# Panel-handling robot for edge-banding lines

**Who needs it and why**
- Furniture makers still lift heavy boards by hand from stack to machine.
- They need a palletizing robot arm on a pedestal, with a vacuum gripper for panels, that feeds the line.

**What it must do**
- Payload 180 kg, gripper included; panels up to 90 kg
- Reach 3,200 mm, from the turning axis to the middle of the tool flange
- Panels from 650 × 400 to 2,400 × 1,000 mm, kept level all the way
- Pick from stacks 150 to 1,500 mm above the floor, 2,200 mm from the turning axis; lay down on an infeed 900 mm high
- Serve stations all round, with no dead sector
- Turn about its base and swing its arm at 85°/s or more; turn a panel at 250°/s or more
- Put a panel down within 0.5 mm, time after time

**Safety**
- No panel drops and no arm sinks when air or power fails.
- If the control fails at full speed, the machine stops itself at the end of its travel. Repair afterwards is acceptable.

**Where it stands**
- Indoors, in wood dust, on a concrete floor
- Its foot stays within a circle of 1,300 mm
- At most 2,000 kg installed, for a two-tonne hoist

**What it connects to**
- Tool flange to ISO 9409-1-160-6-M10, so that customers can fit other tools
- A control cabinet that stands apart: 400 V three-phase motor power, 24 V, DeviceNet
- Compressed air at 6 bar

**Making it**
- 300 a year
- We are machine builders with a sand foundry. We have no gear grinder, and our boring head stops at 100 mm.

**Design reasoning**

**What the brief asks of the joints**

The worst pose is the arm stretched level at 3,200 mm with 180 kg. The other hard cases are a runaway into the end of travel and an emergency stop with a panel on the cups.

**1. Keep the panel level with links**

A driven tilt joint at the wrist would hold 180 × 9.81 × 0.25 = 441 N m all day. That exceeds the 412 N m of the drive that turns the flange, so a second, larger drive would ride at the arm's end and the panel's level would hang on its brake. Two parallelograms in series do the job passively: column, link arm, rear link and crank; then crank, forearm, front rod and wrist. Four driven axes remain. The links also carry the tilting moment back to the column.

**2. Set the pedestal by the infeed**

The links are 1,250 and 1,350 mm long, with 350 mm before the shoulder and 250 mm after the wrist: 3,200 mm. The cups hang 390 mm below the flange. With an 880 mm pedestal and the shoulder 750 mm above it, they stand 880 + 750 − 250 − 390 = 990 mm up at full stretch, close to the infeed. With the base on the floor, reach at infeed height would fall to about 3,080 mm.

**3. Balance the shoulder with gas**

The flange does not tilt, so the payload acts on A2 over 2.6 m: 180 × 9.81 × 2.6 = 4.6 kN m. The links add about as much by estimate. Together that is 9.2 kN m, against a rated 4.9.

A pulling cylinder with a 63 mm piston and a 40 mm rod has 1,861 mm² of area. At 157 bar it gives 29 kN on a 188 mm lever: 5.5 kN m. A coil spring with the same forces (20.5 to 29.2 kN over 222 mm) would need about 750 mm of total deflection; the drum is 558 mm long. Two 0.75 l accumulators fit beside the barrel.

**4. What each axis has**

| Axis | Needs | Has, rated / peak | Speed |
|---|---|---|---|
| A1 | no weight; about 4,070 kg m² by estimate | 3.5 / 9.0 kN m | 104°/s |
| A2 | under 4 kN m with the balance, by estimate | 4.9 / 12.25 kN m | 96°/s |
| A3 | 180 × 9.81 × 1.35 = 2.4 kN m, about 3.3 with the links | 4.9 / 12.25 kN m | 96°/s |
| A4 | about 68 kg m² with the largest panel | 412 / 1,029 N m | 300°/s |

- On A1, peak torque gives 9,000 / 4,070 = 2.2 rad/s², so full speed takes 0.8 s.
- The A2 and A3 motors stall at 36 N m × 192.75 = 6.9 kN m, so the reducer sets the rating.
- Bought cycloidal reducers bring their own preloaded bearings, which serve as the joint bearings. The forearm returns to the column's middle plane, so the payload hardly tilts the shoulder and elbow bearings. The balance cylinder does tilt the shoulder's, as it pulls about 0.17 m beside its middle: 33.5 × 0.17 = 5.7 kN m at most, for the supplier to confirm.
- A panel gripped 300 mm off centre puts 90 × 9.81 × 0.3 = 265 N m on A4's bearing. A full-speed turn at full reach pulls outward with 1.815² × 3.2 = 10.5 m/s² and adds at least 90 × 10.5 × 0.39 = 369 N m. The supplier must confirm both together.

**5. A hollow waist, with hobbed gears**

Cables rise through the middle of A1, so its motor stands off centre and drives through 21 and 97 teeth. We can't grind teeth. The 0.16 mm of backlash lies ahead of a 37.34:1 reducer and comes to 0.16 / 194 / 37.34 × 3,200 = 0.07 mm at full reach. That leaves 0.43 of the 0.5 mm for reducers, links and cups.

**6. End stops for a turn of more than 360°**

A1 turns ±185°, which a fixed stop can't allow. A dog under the column therefore pushes a slide through ±14.5°. Beyond that, the slide folds a steel tube: 100 kN × 70 mm = 7 kJ, against 6.7 kJ by estimate.

Polyurethane buffers end A2 and A3. At 165 kN and 265 mm radius, a buffer puts 44 kN m into the column, and the balance cylinder at 180 bar adds 6. Twelve floor anchors on a 1,070 mm circle then see up to 4 × 50 / (12 × 1.07) = 16 kN each.

**7. Iron where loads are high, light alloy where weight counts**

- Base, column and link arm are sand-cast ductile iron. The link arm's fork, which takes the balance cylinder, swings by about ±92 MPa by estimate; A356 would not bear that for long.
- Forearm, crank, rear link and wrist are A356, because their weight loads A2, and that of forearm and wrist A3 as well.
- Weldments would need many fitted plates round each reducer seat. At 300 a year, patterns are the better tool.

**8. Hold each row of cups separately**

Each 80 mm cup holds 5,027 mm² × 0.06 N/mm² = 300 N at −0.6 bar. Twenty-two hold 6.6 kN, against 0.9 kN of panel. The smallest panel covers four. Each row has its own ejector, and a flow valve cuts the leak of a cup that is half covered or peels off to 5 l/min. An ejector draws 35 l/min at that vacuum, so a row of seven holds with six cups leaking.

When air or power fails, check valves keep the vacuum. With flow valves alone it would soon leak away, as a panel under 1,520 mm leaves cups open in every row. Each cup therefore has a feeler valve as well, which stays shut until a panel pushes its pin. A panel of about 1,440 to 1,520 mm ends between middle and rim of the outermost cups and would push their pins without sealing them, so the controller grips it 60 mm off centre. Gripped so, or centred at any other length, every panel seals at least four cups in the two middle rows and opens no others there: 4 × 300 = 1,200 N, against 90 × 9.81 = 883 N. That is for a panel at rest. If power fails in motion, the brakes jolt the panel as well, and four cups leave at most (1,200 − 883) / 90 = 3.5 m/s² for that. Sideways, where friction alone holds, they leave less still, and a full-speed turn takes 10.5. The middle rows therefore need more cups, or the buyer must say whether heavy short panels may travel slower. Stops from full speed are to be tested with such panels.

**How the pieces are made**

- **Castings:** mostly 2° of draft, and 3 mm of stock on machined faces. Reducer and motor seats are over 100 mm, so they are ground, those in line in one holding.
- **Pedestal:** a rolled 12 mm shell welded between two cut plates. The top ring is faced after welding.
- **Pins, piston rod and tool flange:** turned from 42CrMo4.
- **Balance cylinder:** the barrel is welded into a milled block and the bores are finished afterwards, because welding pulls them.
- **Drum and gripper rails:** sawn extrusions.
- **Brackets, covers and keepers:** cut plate or sheet, folded where needed.
- **Bought:** motors with brakes and resolvers, reducers, taper roller bearings, seals, accumulators, buffers, cups, ejectors and hose clamps.

**Getting cables past the joints**

The upright 0.55 m of the waist takes ±185°, or about 340° a metre. The motor cables are stripped there to loose, flexible cores. A conduit then runs round the column and up the link arm to a Y-piece above the elbow. Air and bus continue from a coupler in two hoses of their own, because these wind round the wrist and wear first. Gaskets, lip seals and O-rings keep dust out of connector box, reducers and pivots.

**Assembly and service**

1. Weld, paint and anchor the pedestal.
2. Screw reducer 1 into the column, lower the column over the cable tube and screw it to the base from below. Bolt both to the pedestal on a round and a diamond pin.
3. Fit motor 1, then reducer 2, motor 2 and the link arm.
4. Build forearm, reducer 3, crank and motor 3 together and hang them on the link arm.
5. Pin on the wrist, rear link and front rod, and check that the flange is level.
6. Pin in the balance cylinder with the link arm upright, where it has no lever, and charge it.
7. Fit gripper, harness, connector box and covers. Fill the reducers and master the axes at their notches.

A folded stop tube comes out with one guard half off and one screw undone.

**Check against the brief**

- **Payload 180 kg at 3,200 mm:** the drives carry it by estimate; pivots, bearings and castings are to be load tested.
- **Panel of 90 kg:** met on mass and, at rest, on suction, as the gripper takes about 70 kg and leaves 110; off-centre grips and full-speed turns wait for the supplier's word on A4's bearing. Missed on four cups in a full-speed turn at full reach, even with power on.
- **Panel sizes:** the smallest covers four cups. Sag and peeling at 2,400 mm are to be tested.
- **Level panels:** met by geometry; stiffness to be tested.
- **Stacks and infeed:** met. At 2,200 mm, heights of 150 to 1,500 mm take A2 from −69° to −20° and A2 + A3 from −71° to −30°, within the joint ranges; the infeed lies between.
- **All round:** met, 370° for a full 360°.
- **Speeds:** met, 104, 96 and 300°/s against 85, 85 and 250.
- **Within 0.5 mm:** to be tested.
- **Air or power failure:** for panels there are check valves and feeler valves, which keep at least 1,200 N on 883 N of panel at rest, and for the arm spring-applied brakes; to be tested, also in stops from full speed, as is the feeler valves' tightness in wood dust. Missed at full speed for 90 kg on four cups, until cups or speed are changed. Missed for the arm if the balance cylinder has lost its gas as well, until A2's brake is known to hold it.
- **Runaway:** missed on A4, which has no end stop, and in poses where A2 + A3 would leave its range of −110° to 19° before a buffer is reached, as only the controller prevents that. Elsewhere not shown yet, even if the drives are cut before the stop is reached: on A1, 7 kJ against an estimated 6.7 is too close, so the tube must take more. On A3 and at A2's front stop, the arm's energy must still be set against a buffer's 3.9 kJ; A2's rear buffer takes 2.3 against an estimated 1.8. All are to be tested. Missed on A1 if its motor still pushes at peak: that adds 9 × 0.07 / 0.318 = 2 kJ, and the tube has 0.3 kJ to spare. The root of the column's front stop lug comes close to yield, so the column is inspected afterwards. Limit switches on all axes and on A2 + A3 together must cut the drives and drop the brakes without the controller; on A1 and A4, which turn through more than 360°, they must tell one turn from the next. Where they trip is to be worked out and may cost range; A1 can spare 5° each way, but A2 none forward, as the 3,200 mm takes all of its −90°, so its front stop may have to move.
- **Foot:** met, 1,160 mm of the 1,300 allowed.
- **Mass:** met, about 1,700 kg; the limit is 2,000.
- **Flange:** met, six M10 on a 160 mm circle round a 100 mm recess. Pressed into the flange, the gripper's centring ring and dowel would keep out a tool with its own spigot. Both are therefore pressed into the adapter plate, slip into the flange and come away with the gripper.
- **Supplies:** met, with connectors for 400 V, 24 V, DeviceNet and 6 bar air.
- **Wood dust:** seals are drawn; the motors' supplier must confirm their protection.
- **Concrete floor:** not shown until the anchors' depth is worked out for 16 kN each in the buyer's concrete.

Weak spots, all still open:

- If the balance cylinder loses its gas, A2 carries 9.2 kN m, over rated though under peak, so the gauge needs regular reading. The motor holds only 6.9 for long, so the arm could sink: a pressure switch must stop the robot, and A2's brake, perhaps a larger one, must hold over 9,200 / 192.75 = 48 N m.
- Beyond about 200° of A4 the gripper hoses flex tighter than is usual, so they are wear parts. A flex test must set when to renew them.
- Thick spots in column, link arm, forearm and wrist may hold small voids. The first castings get ultrasound there; if it finds any, the patterns need feeders or chills.

The model below doesn't have the changes for runaway, lost gas and heavy short panels yet. Next:

1. Work out where the limit switches trip and whether A2's front stop has to move.
2. Work out how the pressure switch is wired, which brake A2 needs, what stop tube and buffers must take, and how many cups the middle rows need.
3. Draw them all; the release waits for them.

design.py (build123d, millimetres) builds the pieces and their assembly, and ends with product, the parts list, where each made piece names the folder of its shop programs. Its other words: bodies: what moves as one, the first standing still; joins: how the copies of a body hold; joints: a tree, each at 0 in the pose drawn; stops: copies that meet at the end of a range; loops: pins that close a linkage; couples: gears, screws, belts and cables; followers: pushed along until they touch; order: each copy with the way it comes from, and how far; show: about six seconds of the product at work; stands: false if it is held, hung or bolted down; mounted: what a wall, door or bench holds; pushed: stays until it is moved on; yearly: how many are made in a year; spec: the ratings, loads, sizes and flows of such a product; drives: what moves each axis; tools: tool points with their payload; unit: two parts of one bought reducer or screw; harnesses: wires and cables with their ends, holds and runs, cut to length. Part 1 of 6:

FILE: design.py
"""Four-axis palletizing robot, 180 kg at 3200 mm reach, on a pedestal, with a vacuum gripper for panels."""

import math
from bisect import bisect
from functools import cache
from itertools import accumulate
from typing import NamedTuple

from build123d import *


# The arm points along +y. Heights count from the underside of the base.
# The links are drawn lying down: their Z is the joint axis and equals the robot's x.


class Facing(NamedTuple):
    """A round machined face; inside the diameter "inner" there is nothing to cut."""
    at: tuple
    d: float
    inner: float = 0


class Flat(NamedTuple):
    """A rectangular machined pad; the cutter stays inside one that is walled."""
    at: tuple
    length: float
    width: float
    walled: bool = False


class Slot(NamedTuple):
    """The seat of a bolt's head, milled in from the edge that lies at an angle to X."""
    at: tuple
    d: float
    angle: float


class Seat(NamedTuple):
    """A bore with a lead-in chamfer; "cored" is the hole that is there before."""
    at: tuple
    d: float
    depth: float
    cored: float = 0
    ground: bool = False


class Spigot(NamedTuple):
    """An outside diameter, machined down from "rough"."""
    at: tuple
    d: float
    depth: float
    rough: float
    ground: bool = False


class LeadIn(NamedTuple):
    """The cone at the far end of a bore that leads a motor's O-ring in."""
    at: tuple
    d: float


class Rim(NamedTuple):
    """The chamfer round the machined face of a cast boss that stands "depth" high."""
    at: tuple
    d: float
    depth: float


class Track(NamedTuple):
    """A machined face or groove on an arc: between two radii, and so many degrees to each side of +Y."""
    at: tuple
    radii: tuple
    half: float
    depth: float = 0


class Notch(NamedTuple):
    """A mastering notch: a V of 90 degrees that runs at an angle to X."""
    at: tuple
    length: float
    angle: float = 0


class Holes(NamedTuple):
    """Like holes: "drill" and "tap through" break out; "blind", "tap", "ream" and "spot" have a floor."""
    at: list
    d: float
    depth: float
    kind: str = "drill"
    fine: float = 0


class Turned(NamedTuple):
    """From z = start: steps (diameter, up to z, and the diameter there if it tapers) outside and inside,
    and grooves (mouth diameter, floor diameter, z, width)."""
    start: float
    outside: list
    inside: list = ()
    grooves: list = ()


class Motor(NamedTuple):
    size: float
    length: float
    pilot: float
    pcd: float
    screw: int
    shaft_d: float
    shaft_l: float


class Reducer(NamedTuple):
    flange_d: float
    pilot: float
    carrier_d: float
    length: float
    seat: float
    flange_t: float
    case_pcd: float
    case_n: int
    case_screw: int
    carrier_pcd: float
    carrier_n: int
    carrier_screw: int
    input_d: float


class Pivot(NamedTuple):
    """From the middle of an eye: to its side, to the pin's head and to the nut."""
    half: float
    head: float
    tail: float


WAYS = {"+X": (1, 0, 0), "-X": (-1, 0, 0), "+Y": (0, 1, 0), "-Y": (0, -1, 0), "+Z": (0, 0, 1), "-Z": (0, 0, -1)}
UP = (Align.CENTER, Align.CENTER, Align.MIN)
DOWN = (Align.CENTER, Align.CENTER, Align.MAX)


def plane(at, up):
    """The plane through a point that looks along a named axis or a vector."""
    way = Vector(WAYS[up] if isinstance(up, str) else up).normalized()
    across = Vector(0, 1, 0) if abs(way.X) > 0.9 else Vector(1, 0, 0)
    return Plane(at, across - way * across.dot(way), way)


def polar(r, angle, about=(0, 0)):
    return about[0] + r * math.cos(math.radians(angle)), about[1] + r * math.sin(math.radians(angle))


def swung(out, aside, angle, about=(0, 0)):
    """The point so far out along a radius, and so far to its left."""
    return polar(aside, angle + 90, polar(out, angle, about))


def ring(at, up, pcd, count, start=None):
    """A bolt circle; by default its holes straddle the centre line."""
    start = 180 / count if start is None else start
    return [tuple(plane(at, up).from_local_coords(polar(pcd / 2, start + 360 * k / count))) for k in range(count)]


def corners(a, b):
    return [(-a, -b), (a, -b), (a, b), (-a, b)]


# General
STOCK = 3  # on the machined faces of castings
DRAFT = 2
LEAD_IN = 1  # on milled seats
RING_LEAD, RING_LEAD_ANGLE = 2, 30  # where a motor's O-ring enters
EDGE = 0.8  # chamfer on turned corners
LASER_EDGE, FLAME_EDGE = 0.5, 1.5  # chamfers on the cut edges of plates that are too large to tumble
OPEN_EDGE = 300  # shorter contours lie under a screw's head or a socket, and get no chamfer
# Other cut edges (folded and rolled plate, sawn ends, the rims of milled faces) are broken 0.3 by hand before coating
PLAY = 0.04  # off the shaft of a slip fit
TIGHT, DRIVEN = 0.06, 0.12  # press fits: against a shoulder, and where nothing else holds
REDUCER_PLAY, MOTOR_PLAY = 0.03, 0.02  # H7; the boring head ends at 100, so these seats are ground
PITCH = {3: 0.5, 4: 0.7, 5: 0.8, 6: 1, 8: 1.25, 10: 1.5, 12: 1.75, 16: 2, 20: 2.5, 24: 3}
POINT, JIG_POINT = 140, 118  # of the mill's drills, and of those that are used in a jig
RELIEF = 3  # width of the groove at a thread's end

# Axes
PEDESTAL_H = 880
A2_Y, A2_Z = 350, 750
LINK_L, FOREARM_L = 1250, 1350
HAND_OUT, HAND_DOWN = 250, 250
REAR_ARM, FRONT_ARM = (-420, 255), (380, 305)  # the short sides of the two parallelograms
A1_RANGE, A2_RANGE, A3_RANGE, A4_RANGE = (-185, 185), (-90, 39), (-71, 109), (-350, 350)
LINKAGE_X, ROD_X, BALANCER_X = -105, -171, 285

# Drives
WAIST_MOTOR = Motor(155, 310, 130, 165, 10, 32, 58)
ARM_MOTOR = Motor(190, 300, 180, 215, 12, 38, 80)
WRIST_MOTOR = Motor(126, 190, 110, 130, 8, 24, 50)
MOTOR_FLANGE_T, MOTOR_PILOT_L, SOCKET_APART, SOCKET_OUT, SOCKET_ROOT, SOCKET_BACK = 14, 8, 40, 17, 26, 55
SHAFT_SEAL_D, SHAFT_SEAL_W = 52, 7  # the shafts of motors 2 and 3 lie in the reducers' oil; a DIN 3760 lip seal in the pilot keeps it from winding and brake
SHAFT_SEAL = Pos(Z=MOTOR_PILOT_L - SHAFT_SEAL_W)
RESOLVER_COVER, RESOLVER_SCREWS = (80, 80, 4), corners(29, 29)
KEY_W, KEY_OUT, KEYWAY = 10, 3, 3.3  # DIN 6885 key 10 x 8, h9: it bears on the flanks of the hub's keyway
# A collar (height, width and play) holds the input gears of A2, A3 and A4 in their reducers; they are bored deeper than the motors' shafts reach
INPUT_COLLAR, SHAFT_END_ROOM = (1.5, 3, 0.1), 1.5
RESOLVER = (19, 52, 15)
WAIST_REDUCER = Reducer(570, 480, 420, 140, 108, 50, 520, 24, 12, 340, 18, 16, 196)
ARM_REDUCER = Reducer(325, 278, 240, 123, 90, 35, 303, 24, 12, 190, 18, 16, 56)
WRIST_REDUCER = Reducer(190, 156, 130, 75, 47, 24, 174, 16, 8, 74, 8, 10, 40)
WAIST_RATIO, ARM_RATIO, WRIST_RATIO = 37.34, 192.75, 57
MODULE, WHEEL_TEETH, PINION_TEETH, WHEEL_T, BACKLASH = 4, 97, 21, 25, 0.08
WHEEL_BORE, WHEEL_PCD, WHEEL_Z, PINION_T, PINION_L, PINION_HUB = 158, 176, 346, 28, 48, 60
WHEEL_BEARING = (150, 190, 20)  # 61830, on the upper end of the centre gear
CORD, GLAND_DEPTH, GLAND_W = 3, 2.4, 4  # O-rings and their grooves
WAIST_Z, WAIST_MOTOR_Z, WAIST_MOTOR_ANGLE = 200, 405, 248
WAIST_MOTOR_AT = polar(MODULE * (WHEEL_TEETH + PINION_TEETH) / 2, WAIST_MOTOR_ANGLE)
MOTOR_X, CARRIER_X, PILOT_DEPTH, OIL_ROOM, OIL_WAY = 20, 185, 5, 4, 10
CASE_X = CARRIER_X - ARM_REDUCER.seat
OIL_WAY_X, OIL_WAY_R = CARRIER_X - ARM_REDUCER.length - OIL_WAY / 2, 115  # the oil ways of A2 and A3 run out in the room behind the reducer
DRAIN_R, DRAIN_ANGLE, DRAIN_Z, DRAIN_PLUG_R, DRAIN_RING = 140, 160, 186, 265, 14  # A1 drains through its carrier and the base
CARRIER_DOWEL = polar(DRAIN_R, 0)
DIAMOND_HOLE, DIAMOND_SHANK, DIAMOND_HEAD, DIAMOND_L = 10, 10.02, 9.9, 12  # the dowels of A1's carrier and of the gripper: H7 holes, p6 shank, head, and the length of each half
DIAMOND = [(3.9, 0), (0, 6.7), (-3.9, 0), (0, -6.7)]  # leaves two lands 2.2 wide, which give 0.2 each way along the radius
TUBE_D, TUBE_BORE, TUBE_COLLAR, TUBE_COLLAR_T, TUBE_L = 130, 116, 146, 8, 244
TUBE_TAPER = (122, 15)  # 15 degrees: it opens the seal's lip as the column is lowered
TUBE_SEAL, TUBE_LAND, TUBE_RING_Z = (160, 12), TUBE_D + 5, 3
PLUG = (14, 1.5, 10)  # oil plugs: thread, pitch, length
CABLE_TUBE = Turned(0, [(TUBE_COLLAR - 0.15, TUBE_COLLAR_T), (TUBE_LAND - 0.3, TUBE_COLLAR_T + 10), (TUBE_D, TUBE_L - TUBE_TAPER[1]), (TUBE_D, TUBE_L, TUBE_TAPER[0])], [(TUBE_BORE, TUBE_L)],
                    [(TUBE_LAND, TUBE_LAND - 2 * GLAND_DEPTH, TUBE_COLLAR_T + TUBE_RING_Z, GLAND_W)])
WHEEL_SCREWS = ring((0, 0, 0), "+Z", WHEEL_PCD, 8)
WHEEL_CUTS = {"-Z": [Seat((0, 0, 0), WHEEL_BORE, WHEEL_T + 0.5, WHEEL_BORE - 6, ground=True)]}
WHEEL_JIG = [("-Z", Holes(WHEEL_SCREWS, 8.5, WHEEL_T))]
PINION_BLANK = Turned(0, [(MODULE * (PINION_TEETH + 2), PINION_T), (PINION_HUB, PINION_L)], [(WAIST_MOTOR.shaft_d, PINION_L)])
PINION_SCREW = (PINION_HUB / 2, 0, (PINION_T + PINION_L) / 2)
PINION_JIG = [("+X", Holes([PINION_SCREW], 8, 11, "tap through"))]

# Passive pivots, each on two taper roller bearings 32008
BEARING_BORE, BEARING_D, BEARING_W, SEAL_ROOM, SHOULDER_D = 40, 68, 19, 7, 60
CUP_SEAT = BEARING_D - 0.04  # P7
EYE_CORE, PIN_CORE = 54, 44
PIN_D, PIN_HEAD_D, PIN_HEAD_T, PIN_PCD, PIN_THREAD, PIN_THREAD_L = 50, 80, 8, 66, 35, 11
EYE_R, EYE_HALF = 48, 32
FORK_PIVOT, ROD_PIVOT = Pivot(EYE_HALF, 75, 102), Pivot(EYE_HALF, 98, 25)
WRIST_PIVOT, BALANCER_PIVOT = Pivot(64, 137, 110), Pivot(EYE_HALF, 170, 235)
FORK_GAP, FORK_DEPTH = 72, 142
CAP_D, CAP_T, CAP_SPIGOT, CAP_ROOM, CAP_DEPTH = 92, 9, 6, 58, 12
CAP = Turned(-CAP_T, [(CAP_D, 0), (CUP_SEAT + DRIVEN, CAP_SPIGOT)])
PIN_SCREWS = ring((0, 0, -PIN_HEAD_T), "-Z", PIN_PCD, 4)
PIN_JIG = [("-Z", Holes(PIN_SCREWS, 6.6, PIN_HEAD_T))]

# Stops of A2 and A3: a buffer on each flank of a lug on the link arm is pressed end-on, and takes 3.9 kJ with 165 kN at half its length
STOP_R, STOP_X, STOP_LEAN, STOP_LUG_X = 265, 130, 16, 162
STOP_LEAD, STOP_FACE, STOP_FOOT, STOP_SPREAD = 22, 38, 188, 44  # the lugs that the buffers meet, half a degree past each end of the range
STOP_ROOT = [(0, -14), (46, 13), (46, 42), (0, 57)]  # rise and angle of the gusset round each lug
BUFFER_D, BUFFER_L, BUFFER_BACK, BUFFER_FOOT = 80, 100, 40, 19
# Backward the arm is folded and brings 1.8 kJ; a short buffer takes 2.3 kJ in 30 mm, by A2 = 46.4. Links and counterbalance stay clear up to 48
REAR_BUFFER_L, REAR_BUFFER_FOOT, REAR_STOP_LEAD, REAR_STOP_FACE, REAR_STOP_FOOT = 60, 9, 19.5, 8, 194

# Trailing stop of A1. The dog takes it along its track; past 186 degrees it folds a steel tube, which takes 7 kJ with 100 kN over 70 mm.
# The robot brings 6.7 kJ at most. A folded tube is renewed with one half of the guard off: one screw holds it.
DOG_R, DOG_D, DOG_OUT, DOG_SHANK, DOG_BOSS = 318, 44, 23, (40, 54), (72, 58)
DOG = Turned(-DOG_OUT, [(DOG_D, 0), (DOG_SHANK[0] + TIGHT, DOG_SHANK[1])])
TRACK_Z, TRACK_RADII, TRACK_HALF, TRACK_CORNER, TRACK_WALL = 216, (254, 378), 54, 11, 22
GROOVE = Track((0, 0, TRACK_Z), (DOG_R - 33, DOG_R + 33), 38, 24)
TRACK_ROOF_Z = TRACK_Z - GROOVE.depth - TRACK_WALL + STOCK  # of the hollow under the track
TRAIL_SWING, TRAIL_W, TRAIL_NOSE, TRAIL_SOLE, TRAIL_TOP, TRAIL_PLAY = 14.5, 50, 4.5, 10, 305, 0.3  # swing, nose and sole in degrees to each side
KEEPER_T, KEEPER_HALF, KEEPER_PITCH = 15, 21, 7
KEEPER_RADII = [(TRACK_RADII[0] + 4, DOG_R - TRAIL_W / 2 - 1), (DOG_R + TRAIL_W / 2 + 1, TRACK_RADII[1] - 1)]
KEEPER_SCREWS = [[(*polar(r, 90 + (k - 2.5) * KEEPER_PITCH), KEEPER_T) for k in range(6)] for r in (DOG_R - 45, DOG_R + 45)]
KEEPER_JIGS = [[("+Z", Holes(points, 13, KEEPER_T))] for points in KEEPER_SCREWS]
CRUSH_D, CRUSH_BORE, CRUSH_L, CRUSH_FLOOR, CRUSH_Z, CRUSH_ANGLE = 44, 38, 112, 12, 258, 25  # the tubes lie on the tangents at this angle
STOP_PAD, ABUTMENT_L, ABUTMENT_W, ABUTMENT_H = (4, 8), 68, 60, 48  # the pad's head and stem
ABUTMENT = [(-27, 1, 3), (25, 1, 3), (12, ABUTMENT_L - 7, 9), (-27, ABUTMENT_L - 1, 3)]  # out from the tube's axis, along it, and radius
ABUTMENT_Z = CRUSH_Z + CRUSH_D / 2 + 1
ABUTMENT_AT = CRUSH_L + STOP_PAD[0] - (DOG_R - CRUSH_D / 2) * math.tan(math.radians(CRUSH_ANGLE - TRAIL_SWING - TRAIL_NOSE))
CRUSH_TUBE = Turned(0, [(CRUSH_D, CRUSH_L)])
CRUSH_JIG = [("-Z", Holes([(0, 0, 0)], 10, CRUSH_FLOOR, "tap through"))]


def on_tangent(side, along, z=CRUSH_Z, out=0):
    """A point by the axis of the right (-1) or left (1) crush tube, so far behind the face of its abutment."""
    return *swung(DOG_R + out, side * (ABUTMENT_AT + along), 90 + side * CRUSH_ANGLE), z


CRUSH_WAYS = {side: (*swung(0, -side, 90 + side * CRUSH_ANGLE), 0) for side in (-1, 1)}  # from each abutment toward the stop

# Mastering: with A2 at 45 degrees forward and the other axes at 0, the feeler of each cartridge stands over a notch in the other link of its joint
# Each cartridge's seat and each notch is machined in one holding with the seat of that joint's reducer.
GAUGE_REACH, GAUGE_GAP, GAUGE_SLEEVE, GAUGE_R, NOTCH_DEPTH, NOTCH_X = 56, 1, 8, 240, 2, 85
GAUGE_SEAT_D, GAUGE_PROUD = 26, 2
GAUGE_X, GAUGE_EAR_T, SHOULDER_GAUGE_ANGLE = NOTCH_X - GAUGE_GAP - GAUGE_REACH, 46, 45
GAUGE_EAR_X = GAUGE_X + GAUGE_PROUD

# Hose clamps: height of the hose's middle, and bore
LARGE_CLAMP, SMALL_CLAMP, TALL_CLAMP, TUNNEL_CLAMP, TOOL_CLAMP, CABLE_CLAMP = (45, 48), (32, 38), (87, 38), (87, 30), (32, 30), (22, 19)
CLAMP_STUD, TWIN_APART = 10, 36
BRANCH_ANGLE, BRANCH_AT, BRANCH_LEG, BRANCH_SOCKET, BRANCH_WALL = 15, 20, 88, 32, 4  # the Y-piece where the arm's conduit parts

# Pedestal
DISC_D, DISC_BORE, PLATE_T, SHELL_D, SHELL_T, TOP_D, TOP_BORE, TOP_T = 1160, 600, 25, 760, 12, 880, 640, 27
SHELL_H = PEDESTAL_H - PLATE_T - TOP_T
ANCHORS = ring((0, 0, PLATE_T), "+Z", 1070, 12)
FOOT_BOLT_R, FOOT_BOLT_ANGLES = 411, [45 + 90 * k + side for k in range(4) for side in (-9, 9)]
FOOT_BOLTS = [polar(FOOT_BOLT_R, a) for a in FOOT_BOLT_ANGLES]
FOOT_PIN_ANGLES = (45, 225)
FOOT_PINS = [polar(FOOT_BOLT_R, a) for a in FOOT_PIN_ANGLES]
FOOT_PIN_SHANK, FOOT_PIN_HEADS, FOOT_PIN_L = 16.02, (15.95, 15.85), 20  # p6 shank in H7, the round and the diamond head, and the length of each half
FOOT_DIAMOND = [(5.6, 0), (0, 9.75), (-5.6, 0), (0, -9.75)]  # leaves two lands 2.2 wide
EARTH_R, EARTH_ANGLES, EARTH_THREAD = 420, (311.5, 315, 318.5), 14  # on the foot: the strap to the connector box, the earth lead and the strap to the pedestal
FOOT_EARTHS = [polar(EARTH_R, a) for a in EARTH_ANGLES]
DISC_JIG = [("+Z", Holes(ANCHORS, 22, PLATE_T))]
TOP_CUTS = {"+Z": [Facing((0, 0, TOP_T), TOP_D + 6, TOP_BORE - 6)]}
TOP_JIG = [("+Z", Holes([(*p, TOP_T) for p in FOOT_BOLTS], 25, TOP_T)), ("+Z", Holes([(*p, TOP_T) for p in FOOT_PINS], 16, TOP_T + 1, "ream")),
           ("-Z", Holes([(*FOOT_EARTHS[2], 0)], 6, EARTH_THREAD, "tap"))]
FOOT_WASHER = (25, 44, 4)

# Base
FOOT_T, RIM_Z, GUARD_R, GUARD_T, GUARD_H, GUARD_SEAT, CEILING_Z = 55, 105, 380, 2, 198, 35, 170
FOOT_FLAT, FOOT_RELIEF = 416, (380, 2, 130, 400)  # the foot is flattened at each side, and stands clear of the ring there: x, gap and size
BASE_OUTSIDE = [(0, -STOCK), (437, -STOCK), (433, 72), (424, 94), (408, RIM_Z), (GUARD_R, RIM_Z), (GUARD_R - 0.7, RIM_Z + GUARD_SEAT), (352, RIM_Z + GUARD_SEAT), (232, 186), (230, 208), (0, 208)]
BASE_INSIDE = [(0, -STOCK), (386, -STOCK), (380, 48), (372, 85), (360, 118), (225, CEILING_Z - STOCK), (56, CEILING_Z - STOCK), (55, WAIST_Z + STOCK), (201, WAIST_Z + STOCK), (202, 208), (0, 208)]
TUNNEL_Y, TUNNEL_FRONT, TUNNEL_WALL = -335, -248, 16
BOX_W, BOX_H, BOX_L, BOX_Z, BOX_WALL, BOX_FLANGE, GASKET_T, PANEL_T = 380, 148, 200, 161, 7, 12, 2, 3
GASKET_FREE, SPONGE_FREE = 2.5, 3  # solid EPDM between the castings; closed-cell EPDM sponge under panel and lids, whose screws get thread lock
TUNNEL_TOP = BOX_Z + BOX_H / 2
BOX_MOUTH, BOX_SILL = (290, 112), 82
BOX_RIM, BOX_SCREWS, PANEL_SCREWS = 18, corners(162, 35), corners(180, 64) + corners(60, 64)
BOX_OPENING, PANEL_SIZE = (BOX_W - 2 * BOX_RIM, BOX_H - 2 * BOX_RIM), (BOX_W - 4, BOX_H - 4)
LID_Z, LID_SIZE, LID_WINDOW, LID_SCREWS, LID_VENT = 120, (BOX_H - 8, BOX_H - 12), (104, 100), corners(61, 59), (-36, 0)
BOX_EARTHS = [(BOX_W / 2, y, 28) for y in (-35, 45)]  # the straps to the foot and to the panel
BOX_LIDS = [((s * BOX_W / 2, 0, LID_Z), up) for s, up in ((-1, "-X"), (1, "+X"))]
ENTRY_AT, ENTRY_SIZE, ENTRY_CUTOUT, ENTRY_SCREWS = (0, BOX_MOUTH[1] / 2 - TUNNEL_CLAMP[0]), (147, 64, 17), (112, 42), corners(65, 16)
WAIST_GAUGE_R, WAIST_GAUGE_ANGLE, WAIST_GAUGE_Z = 357, 20, 342
WAIST_NOTCH = (*polar(WAIST_GAUGE_R, WAIST_GAUGE_ANGLE), WAIST_GAUGE_Z - GAUGE_REACH - GAUGE_GAP)
BASE_PLUG = ((*polar(DRAIN_PLUG_R, DRAIN_ANGLE), DRAIN_Z), (*polar(1, DRAIN_ANGLE), 0))
GUARD_ANGLES, GUARD_SCREW_Z, GUARD_HOLE, GUARD_GAP, GUARD_NOTCH = (-50, 15, 80), 10, 7, 0.15, (33, 133)
GUARD_SCREWS = [((*polar(GUARD_R, a), RIM_Z + 1 + GUARD_SCREW_Z), (*polar(1, a), 0)) for b in GUARD_ANGLES for a in (b, 180 - b)]
BASE_CLAMP = (0, -290, BOX_Z + BOX_MOUTH[1] / 2)
BASE_CARRIER = ring((0, 0, CEILING_Z), "-Z", WAIST_REDUCER.carrier_pcd, WAIST_REDUCER.carrier_n)
BASE_CUTS = {
    "-Z": [Facing((0, 0, 0), 878, 768),
           *[Flat((s * FOOT_RELIEF[0], 0, FOOT_RELIEF[1]), *FOOT_RELIEF[2:], walled=True) for s in (-1, 1)],
           Facing((0, 0, CEILING_Z), 380, 300)],
    "+Z": [Facing(WAIST_NOTCH, 40),
           Notch(WAIST_NOTCH, 40, WAIST_GAUGE_ANGLE),
           Facing((0, 0, WAIST_Z + PILOT_DEPTH), 464, 400),
           Seat((0, 0, WAIST_Z + PILOT_DEPTH), WAIST_REDUCER.carrier_d + REDUCER_PLAY, PILOT_DEPTH, 400, ground=True),
           Facing((0, 0, WAIST_Z), 400, 108),
           Seat((0, 0, WAIST_Z), TUBE_COLLAR, TUBE_COLLAR_T, 112),
           Seat((0, 0, WAIST_Z - TUBE_COLLAR_T), TUBE_BORE, 27, 112),
           Holes([(*polar(DRAIN_R, DRAIN_ANGLE), WAIST_Z)], DRAIN_RING + 2 * CORD, GLAND_DEPTH, "spot"),
           Holes([(x, y, WAIST_Z) for x, y, _ in BASE_CARRIER], 17.5, WAIST_Z - CEILING_Z)]}
FOOT_CUTS = [*[Slot((*p, FOOT_T), 40, a) for p, a in zip(FOOT_BOLTS, FOOT_BOLT_ANGLES)],
             *[Slot((*p, FOOT_T), 20, a) for p, a in zip(FOOT_EARTHS, EARTH_ANGLES)],
             Holes([(*p, FOOT_T) for p in FOOT_BOLTS], 25, FOOT_T)]
TRACK_CUTS = [Track((0, 0, TRACK_Z), (TRACK_RADII[0] - 8, TRACK_RADII[1] + 8), KEEPER_HALF + 2), GROOVE._replace(at=(0, 0, TRACK_Z + STOCK), depth=GROOVE.depth + STOCK),
              *[Facing(on_tangent(side, ABUTMENT_L / 2, ABUTMENT_Z), 100) for side in CRUSH_WAYS]]
ABUTMENT_FACES = [(tuple(s * v for v in way), Flat(on_tangent(side, along, ABUTMENT_Z), ABUTMENT_W + 8, 2 * ABUTMENT_H))
                  for side, way in CRUSH_WAYS.items() for s, along in ((1, 0), (-1, ABUTMENT_L))]
BASE_JIG = [("-Z", Holes([(*p, 0) for p in FOOT_PINS], 16, FOOT_T + STOCK + 1, "ream")),
            ("+Z", Holes([(*CARRIER_DOWEL, WAIST_Z)], DIAMOND_HOLE, DIAMOND_L, "ream")),
            ("+Z", Holes([(*polar(DRAIN_R, DRAIN_ANGLE), WAIST_Z)], OIL_WAY, WAIST_Z - DRAIN_Z, "blind")),
            (BASE_PLUG[1], Holes([BASE_PLUG[0]], PLUG[0], PLUG[2] + 3, "tap", PLUG[1])),
            (BASE_PLUG[1], Holes([BASE_PLUG[0]], 12, DRAIN_PLUG_R - DRAIN_R + 6, "blind")),
            ("+Z", Holes([(x, y, TRACK_Z) for points in KEEPER_SCREWS for x, y, _ in points], 12, 23, "tap")),
            *[(tuple(-v for v in way), Holes([on_tangent(side, ABUTMENT_L)], 11, ABUTMENT_L)) for side, way in CRUSH_WAYS.items()],
            ("+Z", Holes([(*p, FOOT_T) for p in FOOT_EARTHS], 6, EARTH_THREAD, "tap")),
            ("-Z", Holes([BASE_CLAMP], CLAMP_STUD, TUNNEL_TOP - BASE_CLAMP[2], "tap through")),
            ("-Y", Holes([(x, TUNNEL_Y, BOX_Z + z) for x, z in BOX_SCREWS], 8, 20, "tap")),
            *[(way, Holes([at], 6, 12, "tap")) for at, way in GUARD_SCREWS]]
BOX_CUTS = {"-Z": [Flat((0, 0, 0), BOX_W + 8, BOX_H + 2), Holes([(*p, 0) for p in BOX_SCREWS], 9, BOX_FLANGE + STOCK),
                   Holes([(x, ENTRY_AT[1] + y, 0) for x, y in ENTRY_SCREWS], 5, BOX_FLANGE + STOCK, "tap through")],
            "+Z": [Flat((0, 0, BOX_L), BOX_W + 8, BOX_H + 2), Holes([(*p, BOX_FLANGE + STOCK) for p in BOX_SCREWS], 16, STOCK, "spot"),
                   Holes([(*p, BOX_L) for p in PANEL_SCREWS], 6, 13, "tap")],
            **{up: [Flat((at[0], 0, BOX_L / 2), BOX_H + 2, BOX_L + 2), Holes([tuple(plane(at, up).from_local_coords(p)) for p in LID_SCREWS] + BOX_EARTHS * (up == "+X"), 6, 13, "tap")]
               for at, up in BOX_LIDS}}

# Connector panel, seen from behind: sockets and the resolver board
MOTOR_SOCKET, DATA_SOCKET, BUS_SOCKET, AIR_SOCKET, EARTH_AT = (35, 0), (95, 35), (95, -30), (140, -30), (140, 35)
MOTOR_CUTOUT, MOTOR_SOCKET_SCREWS, MOTOR_PLUG_SCREWS, MOTOR_PLUG_EXIT = (36, 86), corners(16, 51), [(-30, 0), (30, 0)], (0, -67, 52)
BOARD_AT, BOARD_SIZE, BOARD_T, BOARD_HOLES, STANDOFF_L = (-86, 0), (160, 104), 1.6, corners(74, 46), 10
EARTH_NUT_T, EARTH_LUG_T, EARTH_WASHER = 5.2, 1.2, (6.4, 14, 1.3)
LINK_NETS = ["+24V", "GND", "SYNC_A", "SYNC_B", "DATA_A", "DATA_B"]


def resolver_nets(k):
    """Excitation, sine, cosine and temperature of motor k, each with its return."""
    return [f"{winding}{k}_{side}" for winding, sides in (("EXC", "AB"), ("SIN", "AB"), ("COS", "BA")) for side in sides] + [f"TEMP{k}", "GND"]


# Column
COLUMN_Z = WAIST_Z + WAIST_REDUCER.seat
COLUMN_LEFT, COLUMN_RIGHT, COLUMN_REAR, COLUMN_WALL = -240, 70, -383, 12
COLUMN_SIDE = [(-358, 360, 25), (240, 360, 25), (480, 385, -205), (350, 750, 160), (-250, 1290, -595), (-343, 655, 40)]
COLUMN_WINDOW = [(345, 762, 150), (220, 665, 52)]
HOOD_R = (182, 212)
GEAR_ROOM_D, GEAR_ROOM_Z = 410, 384
TUBE_SEAL_Z, TUBE_ROOM_Z = GEAR_ROOM_Z + WHEEL_BEARING[2] + 2, WAIST_Z - TUBE_COLLAR_T + TUBE_L + 6
SKIRT_LUG_Z, SKIRT_LUG_R, SKIRT_LUG_ANGLES = 340, 392, (182, 135, 85)
SKIRT = [(0, COLUMN_Z - STOCK), (368, COLUMN_Z - STOCK), (366, SKIRT_LUG_Z), (305, SKIRT_LUG_Z), (258, 360), (222, 402), (0, 402)]
ROOF_BOSS = (216, TUBE_SEAL_Z + TUBE_SEAL[1] + 5 - SKIRT[-1][1])
SKIRT_LUGS = [(*polar(SKIRT_LUG_R, a), SKIRT_LUG_Z) for a in SKIRT_LUG_ANGLES]
ARCH_X, ARCH_W, ARCH_H, ARCH_R, ARCH_BAR, ARCH_DEEP, ARCH_LEAN = -78, 316, 288, 125, 52, 70, 11
ARCH_PLANE = plane((ARCH_X, -112, 668), (0, *polar(1, 180 - ARCH_LEAN)))
REAR_PIVOT = (A2_Y + REAR_ARM[0], A2_Z + REAR_ARM[1])
BALANCER_AT = (-335, 630)
OUTRIGGER, OUTRIGGER_Y = [(82, 358, 27), (440, 424, 22), (310, 698, -272), (82, 445, 27)], BALANCER_AT[0] - 44  # its outline, and its rear face
OUTRIGGER_W, OUTRIGGER_WALL, OUTRIGGER_ROOM = 144, 24, [(62, 402, 46), (245, 396, 12)]  # a box that opens into the tub
EAR_RIB, EAR_RIB_T = [(68, 0, 8), (142, 0, 8), (142, 40, 8), (68, 250, 8)], 30  # leads the counterbalance's pull into the wall
DECK_OPENING = [(-191, -292, 30), (-45, -252, 70), (21, -150, 30), (21, 132, 30), (-191, 132, 30)]
WALL_RIB = [(-100, 400, 9), (-100, 660, 9)]
COVER_X, COVER_Z, COVER_SIZE, COVER_DROP, COVER_T, COVER_SCREWS = -85, 500, (274, 350), 20, 2, corners(120, 128)
COVER_SPACER_L, COVER_BEND, COVER_GAP = 30, 2, 0.5
COVER_DEEP = COVER_SPACER_L + COVER_T
COLUMN_CLAMP, COLUMN_CLAMP_TURN = (COLUMN_RIGHT - COLUMN_WALL, -215, 530), 125
OUTLET_CLAMP, WALL_CLAMP = (-170, -330, 400), (COLUMN_LEFT + COLUMN_WALL, 30, 450)
SHOULDER_LUGS = [(90 + A2_RANGE[0] - STOP_LEAD, -1, STOP_FACE, STOP_FOOT), (90 + A2_RANGE[1] + REAR_STOP_LEAD, 1, REAR_STOP_FACE, REAR_STOP_FOOT)]
SHOULDER_LUG_ROOMS = [[(192, 84, 11), (148, 126, 8)], [(202, 54, 11), (226, 54, 9), (158, 112, 8)]]  # cored
FORK_LIFT_HOLES, FORK_LIFT_PAD = [(115, 500), (-50, 500)], (48, 5)
DOG_AT = (0, -DOG_R, COLUMN_Z)
COLUMN_PLUGS = [*[((150, y, SKIRT[-1][1]), "+Z", 0) for y in (-70, 70)],
                *[((OIL_WAY_X, *polar(HOOD_R[1], a, (A2_Y, A2_Z))), (0, *polar(1, a)), HOOD_R[1] - OIL_WAY_R) for a in (60, -80)]]
WAIST_GAUGE, SHOULDER_GAUGE = ((*WAIST_NOTCH[:2], WAIST_GAUGE_Z), "+Z"), ((GAUGE_X, *polar(GAUGE_R, SHOULDER_GAUGE_ANGLE, (A2_Y, A2_Z))), "-X")


def eye_cuts(at, up, half, opened, cored=EYE_CORE):
    """One side of a bearing eye: its face, the seat of cup and seal, and the bore of the shoulder if it is opened from here."""
    mouth = Vector(at) + Vector(WAYS[up]) * half
    depth = BEARING_W + SEAL_ROOM
    shoulder = [Seat(tuple(mouth - Vector(WAYS[up]) * depth), SHOULDER_D, 2 * (EYE_HALF - depth) + 1, cored)]
    return [Facing(tuple(mouth), 2 * EYE_R + 6), Seat(tuple(mouth), CUP_SEAT, depth, cored), *shoulder * opened]


def pin_cuts(at, up, depth):
    """The face under a pin's head, its four threads and the bore for its shank."""
    return [Facing(at, 2 * EYE_R + 6), Seat(at, PIN_D, depth, PIN_CORE), Holes(ring(at, up, PIN_PCD, 4), 6, 15, "tap")]


def case_cuts(at, up, r, face_d, motor, wall):
    """The seat of a reducer's case, and in line with it the pilot of its motor."""
    depth = r.length - r.seat + OIL_ROOM
    floor = tuple(Vector(at) - Vector(WAYS[up]) * depth)
    return [Facing(at, face_d, r.pilot - 10), Seat(at, r.pilot + REDUCER_PLAY, depth, r.pilot - 3 * STOCK, ground=True),
            Seat(floor, motor.pilot + MOTOR_PLAY, wall - depth + STOCK + 1, motor.pilot - 3 * STOCK, ground=True),
            LeadIn(tuple(Vector(at) - Vector(WAYS[up]) * wall), motor.pilot + MOTOR_PLAY),
            Holes(ring(at, up, r.case_pcd, r.case_n), r.case_screw, 2 * r.case_screw + 4, "tap")]


def gauge_seats(*gauges):
    return [(way, Facing(at, GAUGE_SEAT_D + 2)) for at, way in gauges]


def service_holes(plugs, *gauges):
    """Oil ways with the threads of their plugs, and the through holes and threads of mastering cartridges."""
    return [*[(way, hole) for at, way in gauges for hole in (Holes([at], GAUGE_SLEEVE + 0.1, GAUGE_REACH - 2), Holes([at], CLAMP_STUD, 13, "tap"))],
            *[(way, hole) for at, way, deep in plugs for hole in (Holes([at], PLUG[0], PLUG[2] + 3, "tap", PLUG[1]), Holes([at], OIL_WAY, deep, "blind")) if deep],
            *[(way, Holes([at], PLUG[0], at[2] - GEAR_ROOM_Z, "tap through", PLUG[1])) for at, way, deep in plugs if not deep]]


COLUMN_CUTS = {
    "-Z": [Facing((0, 0, COLUMN_Z), 740, 460),
           Seat((0, 0, COLUMN_Z), WAIST_REDUCER.pilot + REDUCER_PLAY, 34, 464, ground=True),
           Seat((0, 0, GEAR_ROOM_Z), *WHEEL_BEARING[1:], 182, ground=True),
           Facing((0, 0, TUBE_SEAL_Z), WHEEL_BEARING[1] - 14, 134),
           Seat((0, 0, TUBE_SEAL_Z), *TUBE_SEAL, 138),
           Holes(ring((0, 0, COLUMN_Z), "-Z", WAIST_REDUCER.case_pcd, WAIST_REDUCER.case_n), 12, 23, "tap"),
           Seat(DOG_AT, DOG_SHANK[0], DOG_BOSS[1] + 1)],
    "+Z": [Flat((*WAIST_MOTOR_AT, WAIST_MOTOR_Z), 158, 158),
           Seat((*WAIST_MOTOR_AT, WAIST_MOTOR_Z), WAIST_MOTOR.pilot + MOTOR_PLAY, 14, 120, ground=True)],
    "+X": [*case_cuts((CASE_X, A2_Y, A2_Z), "+X", ARM_REDUCER, 336, ARM_MOTOR, CASE_X - MOTOR_X),
           *eye_cuts((LINKAGE_X, *REAR_PIVOT), "+X", EYE_HALF, True)[1:],
           *pin_cuts((BALANCER_X + BALANCER_PIVOT.head, *BALANCER_AT), "+X", BALANCER_PIVOT.head + BALANCER_PIVOT.tail)],
    "-X": [Facing((MOTOR_X, A2_Y, A2_Z), 252, 168),
           Holes(ring((MOTOR_X, A2_Y, A2_Z), "-X", ARM_MOTOR.pcd, 4), 12, 25, "tap"),
           *eye_cuts((LINKAGE_X, *REAR_PIVOT), "-X", EYE_HALF, False)[1:]]}
COLUMN_JIG = [("+Z", Holes(ring((*WAIST_MOTOR_AT, WAIST_MOTOR_Z), "+Z", WAIST_MOTOR.pcd, 4), 10, 13, "tap")),
              ("+Z", Holes(SKIRT_LUGS, CLAMP_STUD, 28, "tap through")),
              ("-X", Holes([(COLUMN_LEFT - FORK_LIFT_PAD[1], *p) for p in FORK_LIFT_HOLES], 20, 30 + FORK_LIFT_PAD[1], "tap through")),
              ("+X", Holes([(COLUMN_RIGHT, *p) for p in FORK_LIFT_HOLES], 20, COLUMN_WALL, "tap through")),
              *[(up, Holes([tuple(plane(at, up).offset(COLUMN_WALL).origin)], CLAMP_STUD, COLUMN_WALL, "tap through"))
                for at, up in ((COLUMN_CLAMP, "+X"), (WALL_CLAMP, "-X"))],
              ("+Z", Holes([OUTLET_CLAMP], CLAMP_STUD, 14, "tap")),
              ("-Y", Holes([(COVER_X + x, COLUMN_REAR, COVER_Z + z) for x, z in COVER_SCREWS], 6, COLUMN_WALL + 4, "tap through")),
              *service_holes(COLUMN_PLUGS, WAIST_GAUGE, SHOULDER_GAUGE)]

# Link arm: X runs from the shoulder to the elbow, Y to the rear
LINK_PARTING, LINK_WALL, LINK_FULL = 218, 9, (3, 6)
LINK_ROWS = [(x, -half, half, 187, high, LINK_FULL, LINK_PARTING) for x, half, high in
             [(-200, 200, 250), (170, 196, 360), (330, 186, 388), (520, 164, 396), (800, 137, 398), (1020, 136, 390), (1412, 162, 352)]]
LINK_ENDS = dict(start=(200, "z"), end=(162, "z"))
LINK_ROOM = [(x, -half, half, 187 + LINK_WALL, high, LINK_FULL, LINK_PARTING + 2) for x, half, high in
             [(-186, 187, 240), (170, 184, 347), (330, 176, 378), (520, 155, 387), (800, 128, 389), (1020, 126, 380), (1200, 134, 362)]]
LINK_FACE, LINK_PAD_D, LINK_POCKET_D, LINK_WEB = CARRIER_X - PILOT_DEPTH, 290, 240, 35
LUG_R, LUG_TOP = 195, BALANCER_X + FORK_PIVOT.head - 3
BALANCER_TILT = math.degrees(math.atan2(A2_Z - BALANCER_AT[1], A2_Y - BALANCER_AT[0]))
BALANCER_L = math.dist((A2_Y, A2_Z), BALANCER_AT) - LUG_R
LUG_AT = polar(LUG_R, 90 + BALANCER_TILT)
LUG_ROOM = (104, 145)  # a cored pocket in the root of the counterbalance's fork
LUG_SLOT_R, LUG_SLOT_SUNK, LUG_SLOT_FILLET = 85, 16, 25  # the fork's slot; its floor lies below the inner cheek's boss
LUG_WALL, LUG_WINDOW_D = 16, 74  # the wall of the screws' pocket runs on through the slot, and ends round a cored window
LINK_LUGS = [((0, 0), 0), ((LINK_L, 0), 180)]  # the joint's axis, and the way from there
LINK_BUFFERS = [((*swung(STOP_R, -s * BUFFER_BACK, a + s * STOP_LEAN, axis), STOP_X), (*swung(0, s, a + s * STOP_LEAN), -math.tan(math.radians(DRAFT))))
                for axis, a in LINK_LUGS for s in (-1, 1)]
LINK_NOTCHES = [(*polar(STOP_R, a, axis), NOTCH_X) for axis, a in LINK_LUGS]
LINK_RIB = (18, 75)  # across the hollow behind each lug
LINK_JIG = [(way, Holes([at], 16, 25, "tap")) for at, way in LINK_BUFFERS]
LINK_CLAMPS = [(x, 0, 402) for x in (400, 680, 960)]
LINK_CORE_HOLES = [(820, 44, "-Z"), (540, 70, "+Z"), (820, 70, "+Z")]
LINK_PRINT_D, LINK_WINDOW, LINK_WINDOW_Z = 124, (130, 76), 278  # at both ends the core passes a window into the screws' pocket, and stands in the mould through the web
LINK_SCOOP, LINK_SCOOP_D = (182, 330), 320  # clears the counterbalance's drum while the rear buffer is pressed
LINK_CUTS = {
    "-Z": [*[cut for x in (0, LINK_L) for cut in (
               Facing((x, 0, LINK_FACE), LINK_PAD_D + 4, 225),
               Seat((x, 0, LINK_FACE), ARM_REDUCER.carrier_d + REDUCER_PLAY, PILOT_DEPTH, 222, ground=True),
               Facing((x, 0, CARRIER_X), 224, 130),
               Holes(ring((x, 0, CARRIER_X), "-Z", ARM_REDUCER.carrier_pcd, ARM_REDUCER.carrier_n), 18.5, LINK_WEB + STOCK))],
           *[cut for at in LINK_NOTCHES for cut in (Facing(at, 136), Notch(at, 104))]],
    "+Z": [*[Facing((x, 0, CARRIER_X + LINK_WEB), 216, 162) for x in (0, LINK_L)],
           *[Facing(p, 60) for p in LINK_CLAMPS],
           Holes(LINK_CLAMPS, CLAMP_STUD, 14, "tap"),
           *pin_cuts((*LUG_AT, BALANCER_X + FORK_PIVOT.head), "+Z", 172)]}

# Forearm: X runs from the elbow to the wrist, Y up
FOREARM_WALL, HUB_R, HUB_LEFT, WELL_D = 8, 172, -68, 252
FOREARM_ROWS = [(60, -150, 156, -62, 76, 4, 0), (230, -96, 152, -62, 72, 4, 0), (450, -24, 138, -60, 64, 4, 0), (750, -6, 112, -57, 57, 4, 0),
                (1080, -34, 78, -56, 56, 4, 0), (1298, -57, 64, -57, 57, 4, 0), (1412, -62, 62, -58, 58, 4, 0)]
CRANK_BEARING, CRANK_BEARING_X = (300, 340, 20), -129
RETAINER_D, RETAINER_T, RETAINER_PCD = 316, 6, 278
RETAINER_SCREWS = ring((0, 0, 0), "+Z", RETAINER_PCD, 8)
NIP = 0.5  # both rings of the crank's bearing stand so far proud of their seats, so that retainer and clamp ring press on them
SPIGOT_X = CRANK_BEARING_X + NIP
ELBOW_LUGS = [(270 - a + side * STOP_LEAD, side) for a, side in zip(A3_RANGE, (1, -1))]
ELBOW_EAR_X = CASE_X - 3
ELBOW_LUG_ROOM, ELBOW_ROOT_ROOM = [(190, 78, 6), (232, 72, 4), (166, 108, 4)], [(140, 42, 10), (250, 60, 6), (130, 126, 10), (106, 102, 10)]  # cored
BOOM_X, BOOM_SCREWS, GUIDE_X, POST_SCREWS = 80, [(420, 55), (510, 58)], 68, [(990, 32), (1060, 24)]
FOREARM_PORTS, PORT_D, PORT_CORE, PORT_DEPTH = [(640, 56), (1150, 14)], 50, 44, 32
FOREARM_SIDES = (11, 11, 14, 14, 9, 8)  # the side walls at each row: they are thick under the stop lug and round the first port
FOREARM_PLUGS = [((*polar(HUB_R - 2, a), OIL_WAY_X), (*polar(1, a), 0), HUB_R - 2 - OIL_WAY_R) for a in (78, 255)]
ELBOW_GAUGE = ((0, -GAUGE_R, GAUGE_X), "-Z")
FOREARM_CUTS = {
    "+Z": [*case_cuts((0, 0, CASE_X), "+Z", ARM_REDUCER, 2 * HUB_R - 5, ARM_MOTOR, CASE_X - MOTOR_X),
           *eye_cuts((FOREARM_L, 0, 0), "+Z", WRIST_PIVOT.half, True),
           *[Facing((*p, x), 44) for x, points in ((BOOM_X, BOOM_SCREWS), (GUIDE_X, POST_SCREWS)) for p in points],
           *[Seat((*p, GUIDE_X), PORT_D, PORT_DEPTH, PORT_CORE - 4) for p in FOREARM_PORTS],
           Holes([(*p, BOOM_X) for p in BOOM_SCREWS], 12, 22, "tap"),
           Holes([(*p, GUIDE_X) for p in POST_SCREWS], 12, 22, "tap")],
    "-Z": [Facing((0, 0, MOTOR_X), 244, 168),
           Facing((0, 0, SPIGOT_X), 320, 246),
           Spigot((0, 0, SPIGOT_X), CRANK_BEARING[0] + 0.03, CRANK_BEARING[2] - NIP, 318, ground=True),  # m5
           Holes(ring((0, 0, SPIGOT_X), "-Z", RETAINER_PCD, 8), 6, 14, "tap"),
           Holes(ring((0, 0, MOTOR_X), "-Z", ARM_MOTOR.pcd, 4), 12, 25, "tap"),
           *eye_cuts((FOREARM_L, 0, 0), "-Z", WRIST_PIVOT.half, True)]}
FOREARM_VENTS = [(565, 58, 64), (1240, 8, 60)]  # drains, by which the casting is also held for milling
FOREARM_VENT_JIG = [(up, Holes([(x, y, s * z) for x, y, z in FOREARM_VENTS], 8.5, 20)) for s, up in ((1, "+Z"), (-1, "-Z"))]
FOREARM_JIG = service_holes(FOREARM_PLUGS, ELBOW_GAUGE)

# Crank, about its middle plane
CRANK_R, CHEEK_OUT, CHEEK_IN, CRANK_LIP_D = 186, 29, 15, 322
CRANK_OUTLINE = [(0, 0, CRANK_R), (400, 10, -205), (*FRONT_ARM, EYE_R), (-60, 755, -550), (*REAR_ARM, EYE_R), (-560, -210, -400)]
CRANK_DIMPLE = [(178, 172, 16), (245, 232, 10), (165, 212, 12)]
CRANK_POCKETS = [[(-110, 178, 9), (-362, 238, 16), (-200, 100, 22)], [(100, 192, 12), (185, 105, 14), (328, 280, 14)]]
CRANK_SEAT, CRANK_RING_D, CRANK_RING_PCD = SPIGOT_X - LINKAGE_X, 372, 354
CRANK_RING_SCREWS = ring((0, 0, CRANK_SEAT), "-Z", CRANK_RING_PCD, 8)

CRANK_CUTS = {
    "+Z": [Facing((0, 0, EYE_HALF), 2 * CRANK_R, 310),
           Seat((0, 0, EYE_HALF), CRANK_LIP_D, 38, 312),
           *eye_cuts((*REAR_ARM, 0), "+Z", EYE_HALF, True),
           *[Rim((*at, EYE_HALF), 2 * r - 4, EYE_HALF - CHEEK_IN) for at, r in (((0, 0), CRANK_R), (FRONT_ARM, EYE_R), (REAR_ARM, EYE_R))],
           *pin_cuts((*FRONT_ARM, EYE_HALF), "+Z", 2 * EYE_HALF + 1)],
    "-Z": [Seat((0, 0, -CHEEK_OUT), CRANK_RING_D + 6, CHEEK_OUT + CRANK_SEAT, 312),
           Seat((0, 0, CRANK_SEAT), CRANK_BEARING[1] - TIGHT, CRANK_BEARING[2] - NIP, 312, ground=True),
           Holes(CRANK_RING_SCREWS, 6, 14, "tap"),
           *eye_cuts((*REAR_ARM, 0), "-Z", EYE_HALF, False),
           Facing((*FRONT_ARM, -EYE_HALF), 2 * EYE_R + 6),
           *[Rim((*at, -EYE_HALF), 2 * EYE_R - 4, EYE_HALF - CHEEK_OUT) for at in (FRONT_ARM, REAR_ARM)]]}
CRANK_HOLES = [(x, y, -CHEEK_OUT) for x, y in ((-320, 215), (-195, 125), (185, 130), (295, 250))]  # they hold the casting for milling
CRANK_PILOT_JIG = [("-Z", Holes(CRANK_HOLES, 8.5, CHEEK_OUT + 1))]

# Rear link: X runs from the column to the crank, Y to the rear; rows of place, bow, half depth and half width
REAR_LINK_HALF = [(0, 0, 36, 70), (110, 46, 33, 68), (250, 98, 39, 54), (430, 143, 47, 48)]
REAR_LINK_BOW = [*REAR_LINK_HALF, (LINK_L / 2, 160, 51, 47), *[(LINK_L - x, *rest) for x, *rest in REAR_LINK_HALF[::-1]]]
REAR_LINK_FLANGE, REAR_LINK_WEB, REAR_LINK_OFFSET = 17, 14, 25
THROAT_L, THROAT_Y = 215, 47  # the upper fork's throat runs out along the inner flange, so that the crank clears it while the rear buffer is pressed
REAR_LINK_CUTS = {"-Z": [cut for x in (0, LINK_L) for cut in pin_cuts((x, 0, -FORK_PIVOT.head), "-Z", 2 * FORK_PIVOT.head + REAR_LINK_OFFSET + 0.5)]}
REAR_LINK_HOLES = [(x, bow, -REAR_LINK_WEB) for x, bow, *_ in REAR_LINK_BOW[2:-2:2]]  # they hold the casting for milling
REAR_LINK_PILOT_JIG = [("-Z", Holes(REAR_LINK_HOLES, 8.5, 2 * REAR_LINK_WEB))]

# Front rod
ROD_D, ROD_WALL, ROD_NECK, ROD_SPIGOT_L, ROD_PIN_AT = 60, 4, 75, 50, 25
ROD_EYE_CUTS = {"+Z": eye_cuts((0, 0, 0), "+Z", EYE_HALF, True, 0)[1:], "-Z": eye_cuts((0, 0, 0), "-Z", EYE_HALF, False, 0)[1:],
                "+X": [Spigot((ROD_NECK + ROD_SPIGOT_L, 0, 0), ROD_D - 2 * ROD_WALL - 0.2, ROD_SPIGOT_L, 90)]}
ROD_EYE_JIG = [("+Z", Holes([(ROD_NECK + ROD_PIN_AT, 0, ROD_D / 2 - ROD_WALL)], 10, ROD_D - 2 * ROD_WALL))]
ROD_TUBE_JIG = [("+X", Holes([(ROD_D / 2, 0, z) for z in (ROD_PIN_AT, FOREARM_L - 2 * ROD_NECK - ROD_PIN_AT)], 10, ROD_D))]

# Wrist: X forward, Y up, from the wrist pivot
FLANGE_D, FLANGE_T, FLANGE_PCD, FLANGE_RECESS, FLANGE_PILOT = 200, 32, 160, (100, 8), 3  # ISO 9409-1-160-6-M10
WRIST_CARRIER_Y = FLANGE_T - FLANGE_PILOT - HAND_DOWN
WRIST_FACE_Y, WRIST_MOTOR_Y, WRIST_R = WRIST_CARRIER_Y + WRIST_REDUCER.seat, -118, 106
HORN = [(0, 0, 72), (125, -105, 40), (225, -115, 30), (640, -60, -380), (*FRONT_ARM, EYE_R), (335, -45, 340)]
HORN_WINDOW = [(92, 28, 22), (185, -8, 22), (215, 150, 16)]
WRIST_CHEEK, WRIST_CHEEK_Z = [(0, 0, 62), (190, -112, 35), (245, -120, 25)], (70, 108)
WRIST_PLUGS = [((HAND_OUT + x * (WRIST_R + 2), -135, z * (WRIST_R + 2)), (x, 0, z), 56) for x, z in (polar(1, -20), polar(1, 20))]
WRIST_DECK_Y, WRIST_GAUGE_R = -121, 104
WRIST_GAUGE = ((HAND_OUT + WRIST_GAUGE_R, WRIST_DECK_Y + GAUGE_PROUD, 0), "+Y")
BRACKET_T, BRACKET_W, BRACKET_SCREWS = 8, 60, [(190, -108), (240, -118)]  # the bracket that holds the motor's hose
BRACKET_CLAMP = (HAND_OUT, WRIST_MOTOR_Y + WRIST_MOTOR.length - SOCKET_ROOT - TALL_CLAMP[0], 250)
BRACKET_JIG = [("+Y", Holes([BRACKET_CLAMP], CLAMP_STUD, BRACKET_T, "tap through"))]
WRIST_CUTS = {
    "-Y": case_cuts((HAND_OUT, WRIST_FACE_Y, 0), "-Y", WRIST_REDUCER, 2 * WRIST_R + 28, WRIST_MOTOR, WRIST_MOTOR_Y - WRIST_FACE_Y),
    "+Y": [Flat((HAND_OUT, WRIST_MOTOR_Y, 0), 128, 128), Holes(ring((HAND_OUT, WRIST_MOTOR_Y, 0), "+Y", WRIST_MOTOR.pcd, 4), 8, 14, "tap")],
    "-Z": [*pin_cuts((0, 0, -WRIST_PIVOT.head), "-Z", WRIST_PIVOT.head + WRIST_CHEEK_Z[1] + 1), Facing((*FRONT_ARM, LINKAGE_X - EYE_HALF), 2 * EYE_R + 6)],
    "+Z": pin_cuts((*FRONT_ARM, LINKAGE_X + EYE_HALF), "+Z", 2 * EYE_HALF + 0.5)}
HORN_HOLES = [(x, y, LINKAGE_X - CHEEK_OUT) for x, y in ((75, 120), (250, 235))]  # they hold the casting for milling
WRIST_PILOT_JIG = [("-Z", Holes(HORN_HOLES, 8.5, CHEEK_OUT + CHEEK_IN))]
WRIST_JIG = [*service_holes(WRIST_PLUGS, WRIST_GAUGE), ("+Z", Holes([(*p, WRIST_CHEEK_Z[1]) for p in BRACKET_SCREWS], 10, 20, "tap"))]
FLANGE_SCREWS, FLANGE_PIN = ring((0, 0, 0), "+Z", FLANGE_PCD, 6), (FLANGE_PCD / 2, 0, 0)
FLANGE_WELL = (92, 18.5)  # sinks the carrier screws below the tool's spigot
